**Kick-off: CF63 flexible tube, 250 mm**

Laboratories and equipment builders who bolt pumps to vacuum chambers need a flexible tube between two ports that never quite line up and that move with heat and vibration. We want one in our catalogue: a middle-priced product, 600 a year.

**It must fit**
- Two ports 250 mm apart, face to face, each ISO 3669 CF63: flange 114 across and 17.5 thick, eight 8.4 holes on 92.2, copper gasket 82.35 x 63.7 x 2 in an 82.5 recess. The sealing edge is on 77.2, 0.65 under the face, with a 20 degree flank.
- The customer's M8 bolts, tightened to 20 N m. Keep 25 mm behind each flange free of anything a spanner could damage.
- Ports whose bolt holes may lie at any angle to each other. The fitter works by hand and must not load the ports in twist.

**It must do**
- Shorten 15 mm, lengthen 8 mm, or bend 25 degrees any way; not all at once.
- Need no more than 350 N to shorten by 15 mm.
- Last 10,000 full strokes.
- Pull the anchored ports together with no more than 300 N under vacuum.
- Pass at least 40 l/s of air in molecular flow.
- Hold 1e-8 mbar, with a helium leak under 1e-9 Pa m3/s and no trapped gas. A leaking gasket must be traceable with helium from outside.
- Stand a 200 °C bake, and 1 bar above atmosphere when a chamber is vented carelessly. It carries air, nitrogen, argon and helium.

**Who makes it**
We are a vacuum fittings maker with sawing, sheet work, turning, milling, welding, brazing, cleaning and leak testing. Outside suppliers offer forgings, castings, tube, formed and welded thin metal, rubber and ceramics.

**Design reasoning**

The bake and the vacuum settle the first question. Rubber gives off gas and will not take 200 °C at 1e-8 mbar, so every part of the tube that sees vacuum is stainless steel. What remains is a metal bellows between two standard ends, and a conflict: it must be soft enough to squeeze by 15 mm with 350 N, yet stiff enough not to bow sideways under 1 bar.

**Soft along its length, but not too soft**

The flow sets the smallest bore. With 50 mm over the whole length and the usual entrance allowance, 12 x 5³ / (25 + 6.7) gives 47 l/s (in cm), against the 40 asked. The ends will be wider, which covers some loss in the folds. The vacuum pull sets the largest diameter. Folds 60 outside and 50 inside have a mean diameter of 55, so the pull is π/4 x 55² x 0.101 = 240 N at the free length, under 300. The anchored ports can carry that. Tie rods would carry it too, but they would hold the length fixed, and the length has to change. A braid would stop the 8 mm of stretch.

I weigh two kinds of bellows. One welded from thin discs is very soft, but 31 folds would need 61 round welds, each a possible leak and each a cost. A hydroformed one needs a single seam along the tube and a weld at each end. It can reach this travel, so I take it, in 316L strip. The supplier rolls and butt welds the strip, then forms it in split dies.

Next come length and ply. I take 31 folds over 157 mm, a pitch of about 5, in a single ply of 0.17. Treating each flank as a strip 5 long, held square at both ends, the rate is 193,000 x π x 55 x 0.17³ / (5³ x 62) = 21 N/mm, or about 320 N at 15 mm. Crests and roots give as well, so the true rate is lower; I estimate 15 N/mm. I use the high figure for force and the low one for stability.

The column formula for bellows, with its margin of 2.25 included, allows 0.34π x 15 / 157 = 0.10 MPa, or 1.0 bar, when straight. So the ply is boxed in. At 0.20 the rate grows by (0.20/0.17)³ = 1.6 and the squeeze takes over 500 N. At 0.15 the allowed pressure falls to about 0.7 bar.

The length is boxed in the same way. Folds running from flange to flange, about 215 mm, would hold only (157/215)² of the pressure, about 0.5 bar, and would lie where the spanners go. Folds over only 100 mm would need about 500 N. So a rigid cuff of tube fills the space at each end. It reaches 47.5 from the port face, which puts 30 mm of solid tube behind each 17.5 flange.

I rate the travel at 20 in, 10 out and 30 degrees, to have something in hand, and likewise the vacuum at 1e-9 mbar and the bake at 250 °C. A 25 degree bend moves the crests by 30 x 0.436 = 13 mm, so it works the folds less than the 15 mm squeeze does.

**Holes that never line up**

Eight holes are 45 degrees apart, so two ports can disagree by up to 22.5 degrees. A bellows is stiff in torsion and must not be twisted to make that up. One end therefore gets a loose bolt ring, while the sealing edge sits on a separate insert. A second loose end would add parts and gain nothing: the tube is bolted up at its fixed flange first, then the ring is turned to suit the other port.

The insert is 82.3 outside in the ring's 82.5 recess. If its outside were straight over its full 7.4 mm, its diagonal would be 82.6 and a cocked ring would jam. I leave a pilot of only 3 mm, diagonal 82.35, with a 15 degree taper behind it.

Eight M8 bolts at 20 N m pull about 20 / (0.2 x 0.008) = 12.5 kN each, 100 kN in all. The ring's shoulder bears on the back of the insert between diameters 69.1 and 79.5, or 1,220 mm², at 82 MPa. That is comfortable for 304L, which yields at about 110 MPa even at 250 °C. The rolling of the ring is less so, because its bolts pull 9 mm outside the middle of that seat. If the knife edge took the whole load, the section through the holes would see 100,000 x 8.9 / 2π / 440 = about 320 MPa, above the yield of annealed 304L. The flange faces take over part of the load when they meet, but I haven't worked out how much. So before release the ring needs a stronger stainless steel than the 304L in the model, one that yields above 320 MPa when hot too, and then a tightening test.

The ring's bore is 67.5, so it passes the 63.5 cuff and the 60 folds, but neither the insert nor the fixed flange. It cannot be lost, and I add no retaining wire. The price is that an unbolted ring can slide back over the folds. Its bore edges are chamfered 0.8 to ride over them, and it is tied to its end for shipping.

**Gaps that open to air**

A cuff pushed into a socket and welded outside leaves a gap that bleeds gas into the vacuum for days. I put all four round welds on the vacuum side, so that each gap opens to air. In the flange and the insert, the cuff's end passes through a land 1.5 thick and finishes flush with it, 5.5 below the port face. There the two thin edges are fused by TIG without filler. The spigot is 61.45 in a bore of 61.5, close enough for that.

At the bellows, each end is trimmed just past a crest, which leaves a flat lip turned inward to 58. It lies in a nest 60.1 across and 1 deep in the cuff, against a rib with the same 58 bore. A laser reaches the two edges through the mouth. This puts the weld at a crest, where it shares in the bending. That stays open until the stress in the weld is worked out and a cycle test passed.

Two radial grooves in each bolting face, 1 wide and 1.3 deep, carry test helium. With the faces together, half of the 2 mm gasket lies in each recess, so the grooves pass 0.3 beneath its rim. The edge, 0.65 down, bites 0.35 into the copper.

**Making and assembling 600 a year**

Flange and insert are turned from 304L hollow bar, and the ring from bar of the stronger steel, since forging dies would not pay at this number. Holes and helium grooves are milled. Knife edge and bore are cut in one chucking so that they run true. The cuffs start as 63.5 x 3.2 tube; its 57.1 bore leaves metal for the 58 rib. Gaskets and bolts are the customer's.

Everything is degreased first. One cuff is welded into the flange and the other into the insert. The ring goes over the second cuff before the bellows closes the way. The bellows is then squeezed lightly between the nests and laser welded at both ends. Last come the length check, cleaning and the helium test.

**Against the brief**

- Length and CF63 faces: met, 250 nominal and the standard's sizes.
- Bolts at 20 N m: missed by my sum for the rolling of the ring, up to 320 MPa in annealed 304L. The stronger steel has to come first, then the test.
- Spanner room: met, 30 mm behind each flange against the 25 asked.
- Holes at any angle, no twist: met; the ring turns all round with 0.2 play.
- Travel: designed for 20 in, 10 out and 30 degrees; to be tested with the life.
- Squeeze force: about 320 N by my sum. The ply counts by its cube, so to be tested.
- Life: I estimate 14,500 cycles for the folds over a 30 mm stroke. Folds and lip welds are to be tested.
- Sideways offset and vibration: not shown. The brief gives no figures, so I need the buyer's, to work out the strain and natural frequency of the folds.
- Vacuum pull: met at the free length, 240 N. Missed at the full 8 mm of stretch, where the folds add at least 8 x 15 = 120 N. Softer folds would bow sooner under pressure, so I need the buyer's answer before release: may the pull reach 240 + 8 x 21 = about 410 N there?
- Flow: met by calculation when straight, 47 l/s; to be tested at full bend.
- Vacuum and leak rate: to be tested, the leak rate on every tube. Trapped gas: met, as every socket and nest opens to air.
- Tracing a leak: met, by the grooves.
- Bake: met by material for 200 °C, all stainless, as such CF joints with copper gaskets stand about 450 °C. The ring's strength when hot is open, as above.
- Gases: met, as none of the four attacks stainless steel.
- 1 bar overpressure: to be tested when straight, where my sum gives 1.0 bar with nothing in hand. Missed at the ends of travel, where the usual margin leaves about 0.5 bar at full bend. Before release the bellows must become shorter and stiffer, with fewer but deeper folds in a thicker ply, until it holds 1 bar at every end of travel, both by the column sum and in a pressure test of first samples. Shortening alone won't do, as a bend weakens a short bellows more. At 80 mm, 25 degrees leave about 0.36 of the straight figure, so 15 N/mm gives 0.34π x 15 / 80 x 0.36 = 0.07 MPa, or 0.7 bar. The squeeze allows up to 350 / 15 = 23 N/mm, which gives about 1.1 bar. Life, flow and vacuum pull then have to be worked out again, and the buyer asked about the new pull at full stretch. The model doesn't have this change yet: it still shows the 31 folds over 157 mm.
- Middle price: not costed. It needs a supplier's price for the bellows and our own times for turning and welding.

design.py (build123d, millimetres) builds the pieces and their assembly, and ends with product, the parts list, where each made piece names the folder of its shop programs. Its other words: bodies: what moves as one, the first standing still; joins: how the copies of a body hold; joints: a tree, each at 0 in the pose drawn; holds_by: the pair that keeps a setting, or hand, or load; flexible: thin and springy; stops: copies that meet at the end of a range; springs: their two ends; order: each copy with the way it comes from, and how far; show: about six seconds of the product at work; stands: false if it is held, hung or bolted down; mounted: what a wall, door or bench holds; slack: loose by nature, but captive; flexes: a piece that bends as the hinge; part_of: the larger machine; yearly: how many are made in a year; spec: the ratings, loads, sizes and flows of such a product; turn: leaves its place by turning.

FILE: design.py
from math import isclose, radians, tan

from build123d import *


LENGTH = 250

# Both end faces: ISO 3669 CF63
FLANGE_D = 114
FLANGE_T = 17.5
BOLT_CIRCLE = 92.2
BOLT_HOLE = 8.4
BOLTS = 8
FIRST_BOLT = 180 / BOLTS
RECESS_D = 82.5
KNIFE_D = 77.2
KNIFE_DEPTH = 0.65
KNIFE_ANGLE = 20
FLOOR_DEPTH = 1.2

RIM_CHAMFER = 0.8
EDGE_BREAK = 0.2
LEAK_W = 1
LEAK_DEPTH = 1.3  # two slots lead test helium under the gasket's rim to the knife edge
RIM_GROOVE_W = 0.6  # between its broken edges
RIM_GROOVE_DEPTH = 0.3
RIM_GROOVE_AT = (FLANGE_T - RIM_GROOVE_W) / 2

# Weld socket of flange and insert: the cuff ends flush with a thin land and is welded on the vacuum side
MOUTH_D = 64
MOUTH_DEPTH = 5.5
LAND_D = 61.5
LAND_T = 1.5
LAND_PLAY = 0.05  # close enough to fuse without filler
SOCKET_D = 63.8
SETBACK = MOUTH_DEPTH + LAND_T

# Rotatable end: the ring's shoulder bears on the insert's back
RING_BORE = 67.5
SEAT_DEPTH = 9
RING_PLAY = 0.2
RING_TRAVEL = LENGTH - 2 * FLANGE_T
INSERT_D = RECESS_D - RING_PLAY
PILOT_L = 3  # so short that a cocked ring cannot wedge on it
TAPER_ANGLE = 15  # leads the ring onto the pilot

# Hydroformed bellows: each end is trimmed just past a crest, which leaves a flat lip turned inward
BELLOWS_OD = 60
BELLOWS_ID = 50
PLY = 0.17
FOLDS = 31
FOLDED_L = 155  # between the cuffs
LIP_ID = 58
NEST_DEPTH = 1
FOLDS_AT = (LENGTH - FOLDED_L) / 2
BELLOWS_AT = FOLDS_AT - NEST_DEPTH
BELLOWS_L = FOLDED_L + 2 * NEST_DEPTH
SQUEEZE, STRETCH, BEND = 20, 10, 30  # rated travel in mm and degrees; stroke and bend together share it

# Cuff of 2.5 inch tube: a nest centres the end crest, whose lip lies on a rib of the same bore and is welded edge to edge
CUFF_OD = 63.5
CUFF_ID = 59.7
CUFF_L = FOLDS_AT - MOUTH_DEPTH
NEST_PLAY = 0.1
NEST_D = BELLOWS_OD + NEST_PLAY
RIB_T = 1
RIB_AT = CUFF_L - NEST_DEPTH - RIB_T
CUFF_CHAMFER = 0.5
SPIGOT_D = LAND_D - LAND_PLAY


def flank_depth(d):
    """Depth of the knife edge's flank under the flange face, at diameter d."""
    return KNIFE_DEPTH + (d - KNIFE_D) / 2 * tan(radians(KNIFE_ANGLE))


PILOT_END = flank_depth(INSERT_D) + PILOT_L
INSERT_BACK_D = INSERT_D - 2 * (SEAT_DEPTH - PILOT_END) * tan(radians(TAPER_ANGLE))


def round_edges(piece, *places):
    """The circular edges at each (diameter, depth under the face)."""
    return [edge for edge in piece.edges().filter_by(GeomType.CIRCLE) for d, depth in places
            if isclose(edge.radius, d / 2) and isclose(edge.arc_center.Z, -depth)]


def seal_and_socket(d, back):
    """What is cut out of flange and insert: gasket recess with the knife edge, mouth, weld land and socket."""
    with BuildPart() as room:
        with BuildSketch(Plane.XZ):  # the knife edge stays sharp: it bites the copper gasket
            Polygon((0, 0), (0, -FLOOR_DEPTH), (KNIFE_D / 2, -FLOOR_DEPTH), (KNIFE_D / 2, -KNIFE_DEPTH),
                    (d / 2, -flank_depth(d)), (d / 2, 0), align=None)
        revolve(axis=Axis.Z)
        for bore, start, end in ((MOUTH_D, 0, MOUTH_DEPTH), (LAND_D, MOUTH_DEPTH, SETBACK), (SOCKET_D, SETBACK, back)):
            with BuildSketch(Plane.XY.offset(-start)):
                Circle(bore / 2)
            extrude(amount=start - end)
    return room.part


def bolting_disc():
    """CF63 disc with bolt holes, the mouth of the gasket recess and leak-check grooves; its face is z = 0."""
    with BuildPart() as disc:
        with BuildSketch():
            Circle(FLANGE_D / 2)
        extrude(amount=-FLANGE_T)
        chamfer(disc.edges().filter_by(GeomType.CIRCLE), RIM_CHAMFER)
        with PolarLocations(BOLT_CIRCLE / 2, BOLTS, FIRST_BOLT):
            Hole(BOLT_HOLE / 2)
        chamfer(disc.edges(Select.LAST).filter_by(GeomType.CIRCLE), EDGE_BREAK)
        with BuildSketch():
            Circle(RECESS_D / 2)
        extrude(amount=-KNIFE_DEPTH, mode=Mode.SUBTRACT)
        chamfer(round_edges(disc, (RECESS_D, 0)), EDGE_BREAK)  # leads the gasket in
        with BuildSketch(), PolarLocations((FLANGE_D + RECESS_D) / 4, 2, 90):
            SlotCenterToCenter((FLANGE_D - RECESS_D) / 2, LEAK_W)
        extrude(amount=-LEAK_DEPTH, mode=Mode.SUBTRACT)
        chamfer(disc.edges().filter_by(Axis.Y).group_by(Axis.Z)[-1], EDGE_BREAK)
    return disc.part


def make_fixed_flange():
    with BuildPart() as flange:
        add(bolting_disc())
        add(seal_and_socket(RECESS_D, FLANGE_T), mode=Mode.SUBTRACT)
        chamfer(round_edges(flange, (MOUTH_D, FLOOR_DEPTH), (LAND_D, SETBACK), (SOCKET_D, FLANGE_T)), EDGE_BREAK)
        with BuildSketch(Plane.XZ), Locations((FLANGE_D / 2, -FLANGE_T / 2)):
            Rectangle(2 * RIM_GROOVE_DEPTH, RIM_GROOVE_W)
        revolve(axis=Axis.Z, mode=Mode.SUBTRACT)
        chamfer(round_edges(flange, (FLANGE_D, RIM_GROOVE_AT), (FLANGE_D, RIM_GROOVE_AT + RIM_GROOVE_W)), EDGE_BREAK)
    return flange.part


def make_bolt_ring():
    with BuildPart() as ring:
        add(bolting_disc())
        CounterBoreHole(RING_BORE / 2, RECESS_D / 2, SEAT_DEPTH)
        chamfer(round_edges(ring, (RING_BORE, SEAT_DEPTH), (RING_BORE, FLANGE_T)), RIM_CHAMFER)  # rides over the crests
    return ring.part


def make_insert():  # lies inside the bolt ring, whose face is z = 0
    with BuildPart() as insert:
        with BuildSketch():
            Circle(INSERT_D / 2)
        extrude(amount=-PILOT_END)
        with Locations((0, 0, -(PILOT_END + SEAT_DEPTH) / 2)):
            Cone(INSERT_BACK_D / 2, INSERT_D / 2, SEAT_DEPTH - PILOT_END)
        add(seal_and_socket(INSERT_D, SEAT_DEPTH), mode=Mode.SUBTRACT)
        chamfer(round_edges(insert, (MOUTH_D, FLOOR_DEPTH), (LAND_D, SETBACK), (SOCKET_D, SEAT_DEPTH),
                            (INSERT_D, flank_depth(INSERT_D)), (INSERT_BACK_D, SEAT_DEPTH)), EDGE_BREAK)
    return insert.part


def make_cuff():
    with BuildPart() as cuff:
        with BuildSketch():
            Circle(SPIGOT_D / 2)
        extrude(amount=-LAND_T)
        with BuildSketch(Plane.XY.offset(-LAND_T)):
            Circle(CUFF_OD / 2)
        extrude(amount=LAND_T - CUFF_L)
        CounterBoreHole(LIP_ID / 2, CUFF_ID / 2, RIB_AT)
        with BuildSketch(Plane.XY.offset(-CUFF_L)):
            Circle(NEST_D / 2)
        extrude(amount=NEST_DEPTH, mode=Mode.SUBTRACT)
        chamfer(round_edges(cuff, (CUFF_OD, CUFF_L)), CUFF_CHAMFER)
        chamfer(round_edges(cuff, (CUFF_ID, 0), (CUFF_OD, LAND_T), (LIP_ID, RIB_AT), (NEST_D, CUFF_L)),
                EDGE_BREAK)  # the weld edges stay square
    return cuff.part


def make_bellows():  # the room that the folds fill; the dies form them, with flat crests and roots
    with BuildPart() as bellows:
        with BuildSketch():
            Circle(BELLOWS_OD / 2)
            Circle(BELLOWS_ID / 2, mode=Mode.SUBTRACT)
        extrude(amount=BELLOWS_L)
    return bellows.part


def on_axis(x):
    return [x, 0, FLANGE_D / 2]


if __name__ == "__main__":
    LEFT, RIGHT = (0, -90, 0), (0, 90, 0)
    cuff = make_cuff()
    assembly = Compound(children=[
        Location(on_axis(0), LEFT) * make_fixed_flange(),  # Fixed flange-1
        Location(on_axis(MOUTH_DEPTH), LEFT) * cuff,  # Cuff-1
        Location(on_axis(BELLOWS_AT), RIGHT) * make_bellows(),  # Bellows-1
        Location(on_axis(LENGTH - MOUTH_DEPTH), RIGHT) * cuff,  # Cuff-2
        Location(on_axis(LENGTH), RIGHT) * make_insert(),  # Insert-1
        Location(on_axis(LENGTH), RIGHT) * make_bolt_ring(),  # Bolt ring-1
    ])

STEEL, PLY_STEEL = "stainless steel 304L", "stainless steel 316L"
IN_VACUUM = ["Fixed flange-1", "Cuff-1", "Bellows-1", "Cuff-2", "Insert-1"]
product = {
    "name": "Flexible bellows tube CF63 x 250, one flange rotatable",
    "yearly": 600,
    "pieces": {
        "Fixed flange": {"folder": "fixed_flange", "material": STEEL, "finish": "stainless steel"},
        "Cuff": {"folder": "cuff", "material": STEEL, "finish": "stainless steel"},
        "Bellows": {"folder": "bellows", "material": PLY_STEEL, "finish": "stainless steel", "flexible": True},
        "Insert": {"folder": "insert", "material": STEEL, "finish": "stainless steel"},
        "Bolt ring": {"folder": "bolt_ring", "material": STEEL, "finish": "stainless steel"},
    },
    "bodies": {
        "fixed end": ["Fixed flange-1", "Cuff-1", "Bellows-1"],  # the bellows spans both ends
        "free end": ["Cuff-2", "Insert-1"],
        "ring": ["Bolt ring-1"],
    },
    "joins": [  # all on the vacuum side; the finished tube is helium tested to 1e-9 Pa m3/s
        ["Cuff-1", "Fixed flange-1", "weld"], ["Cuff-2", "Insert-1", "weld"],  # TIG without filler, inside the mouth
        ["Bellows-1", "Cuff-1", "weld"], ["Bellows-1", "Cuff-2", "weld"],  # laser, through the mouth onto the edges of lip and rib
    ],
    "joints": [
        # The bellows shortens, lengthens and bends as the ports move; it has no travel stop
        {"name": "flex", "type": "turn-slide", "on": "fixed end", "moves": "free end", "at": on_axis(LENGTH / 2),
         "axis": [1, 0, 0], "about": [0, 0, 1], "range": {"slide": [-SQUEEZE, STRETCH], "turn": [-BEND, BEND]},
         "flexes": "Bellows-1", "holds_by": "load"},
        # Unbolted, the ring turns all round on the insert; off it, it rides loose but captive along the tube
        {"name": "align", "type": "turn-slide", "on": "free end", "moves": "ring", "at": on_axis(LENGTH - SEAT_DEPTH / 2),
         "axis": [1, 0, 0], "range": {"slide": [-RING_TRAVEL, 0], "turn": [-180, 180]},
         "slack": True, "holds_by": "hand"},  # set by hand, then clamped by the installer's eight M8 bolts
    ],
    "stops": [{"joint": "align.slide", "at": 0, "between": ["Bolt ring-1", "Insert-1"]},
              {"joint": "align.slide", "at": -RING_TRAVEL, "between": ["Bolt ring-1", "Fixed flange-1"]}],
    "springs": [{"copy": "Bellows-1", "from": ["fixed end", on_axis(BELLOWS_AT)], "to": ["free end", on_axis(LENGTH - BELLOWS_AT)]}],
    "order": [
        {"put": ["Fixed flange-1"]},
        {"put": ["Cuff-1"], "from": [1, 0, 0], "travel": 30},
        {"put": ["Bellows-1"], "from": [1, 0, 0], "travel": 30},
        {"group": "rotatable end", "steps": [
            {"put": ["Insert-1"]},
            {"put": ["Cuff-2"], "from": [-1, 0, 0], "travel": 30},
            {"put": ["Bolt ring-1"], "from": [-1, 0, 0], "travel": 60},
        ]},
        {"put": ["@rotatable end"], "from": [1, 0, 0], "travel": 30},
    ],
    "show": [
        {"move": {"flex.turn": -BEND}, "seconds": 0.9},
        {"move": {"flex.turn": BEND}, "seconds": 1.2},
        {"move": {"flex.turn": 0}, "seconds": 0.7},
        {"move": {"flex.slide": -SQUEEZE}, "seconds": 0.6},
        {"move": {"flex.slide": STRETCH}, "seconds": 0.7},
        {"move": {"flex.slide": 0}, "seconds": 0.4},
        {"move": {"align.slide": -FLANGE_T}, "seconds": 0.5},
        {"move": {"align.turn": 90}, "seconds": 1},
        {"move": {"align.slide": 0}, "seconds": 0.5},
    ],
    "stands": False,
    "mounted": ["Fixed flange-1"],  # the ring is bolted to a second port, and the two carry 240 N of vacuum thrust
    "part_of": "vacuum line",
    "spec": {
        "size": [LENGTH, FLANGE_D, FLANGE_D],
        "grams": 2100,
        "mates": [["Fixed flange-1", "CF63 flange", on_axis(0), [-1, 0, 0]],
                  ["Bolt ring-1", "CF63 flange", on_axis(LENGTH), [1, 0, 0]]],
        "vacuum": IN_VACUUM, "wetted": IN_VACUUM, "meets": ["air", "N2", "Ar", "He"],
        "mbar": 1e-9, "bar": 1, "bake_c": 250,  # bar: over the atmosphere, with both ports anchored
        "loads": [{"in": "Bellows-1", "bar": 1}],
        "flows": [{"of": "air", "bar": 1, "in": on_axis(SETBACK), "out": on_axis(LENGTH - SETBACK), "bore": BELLOWS_ID}],
    },
}
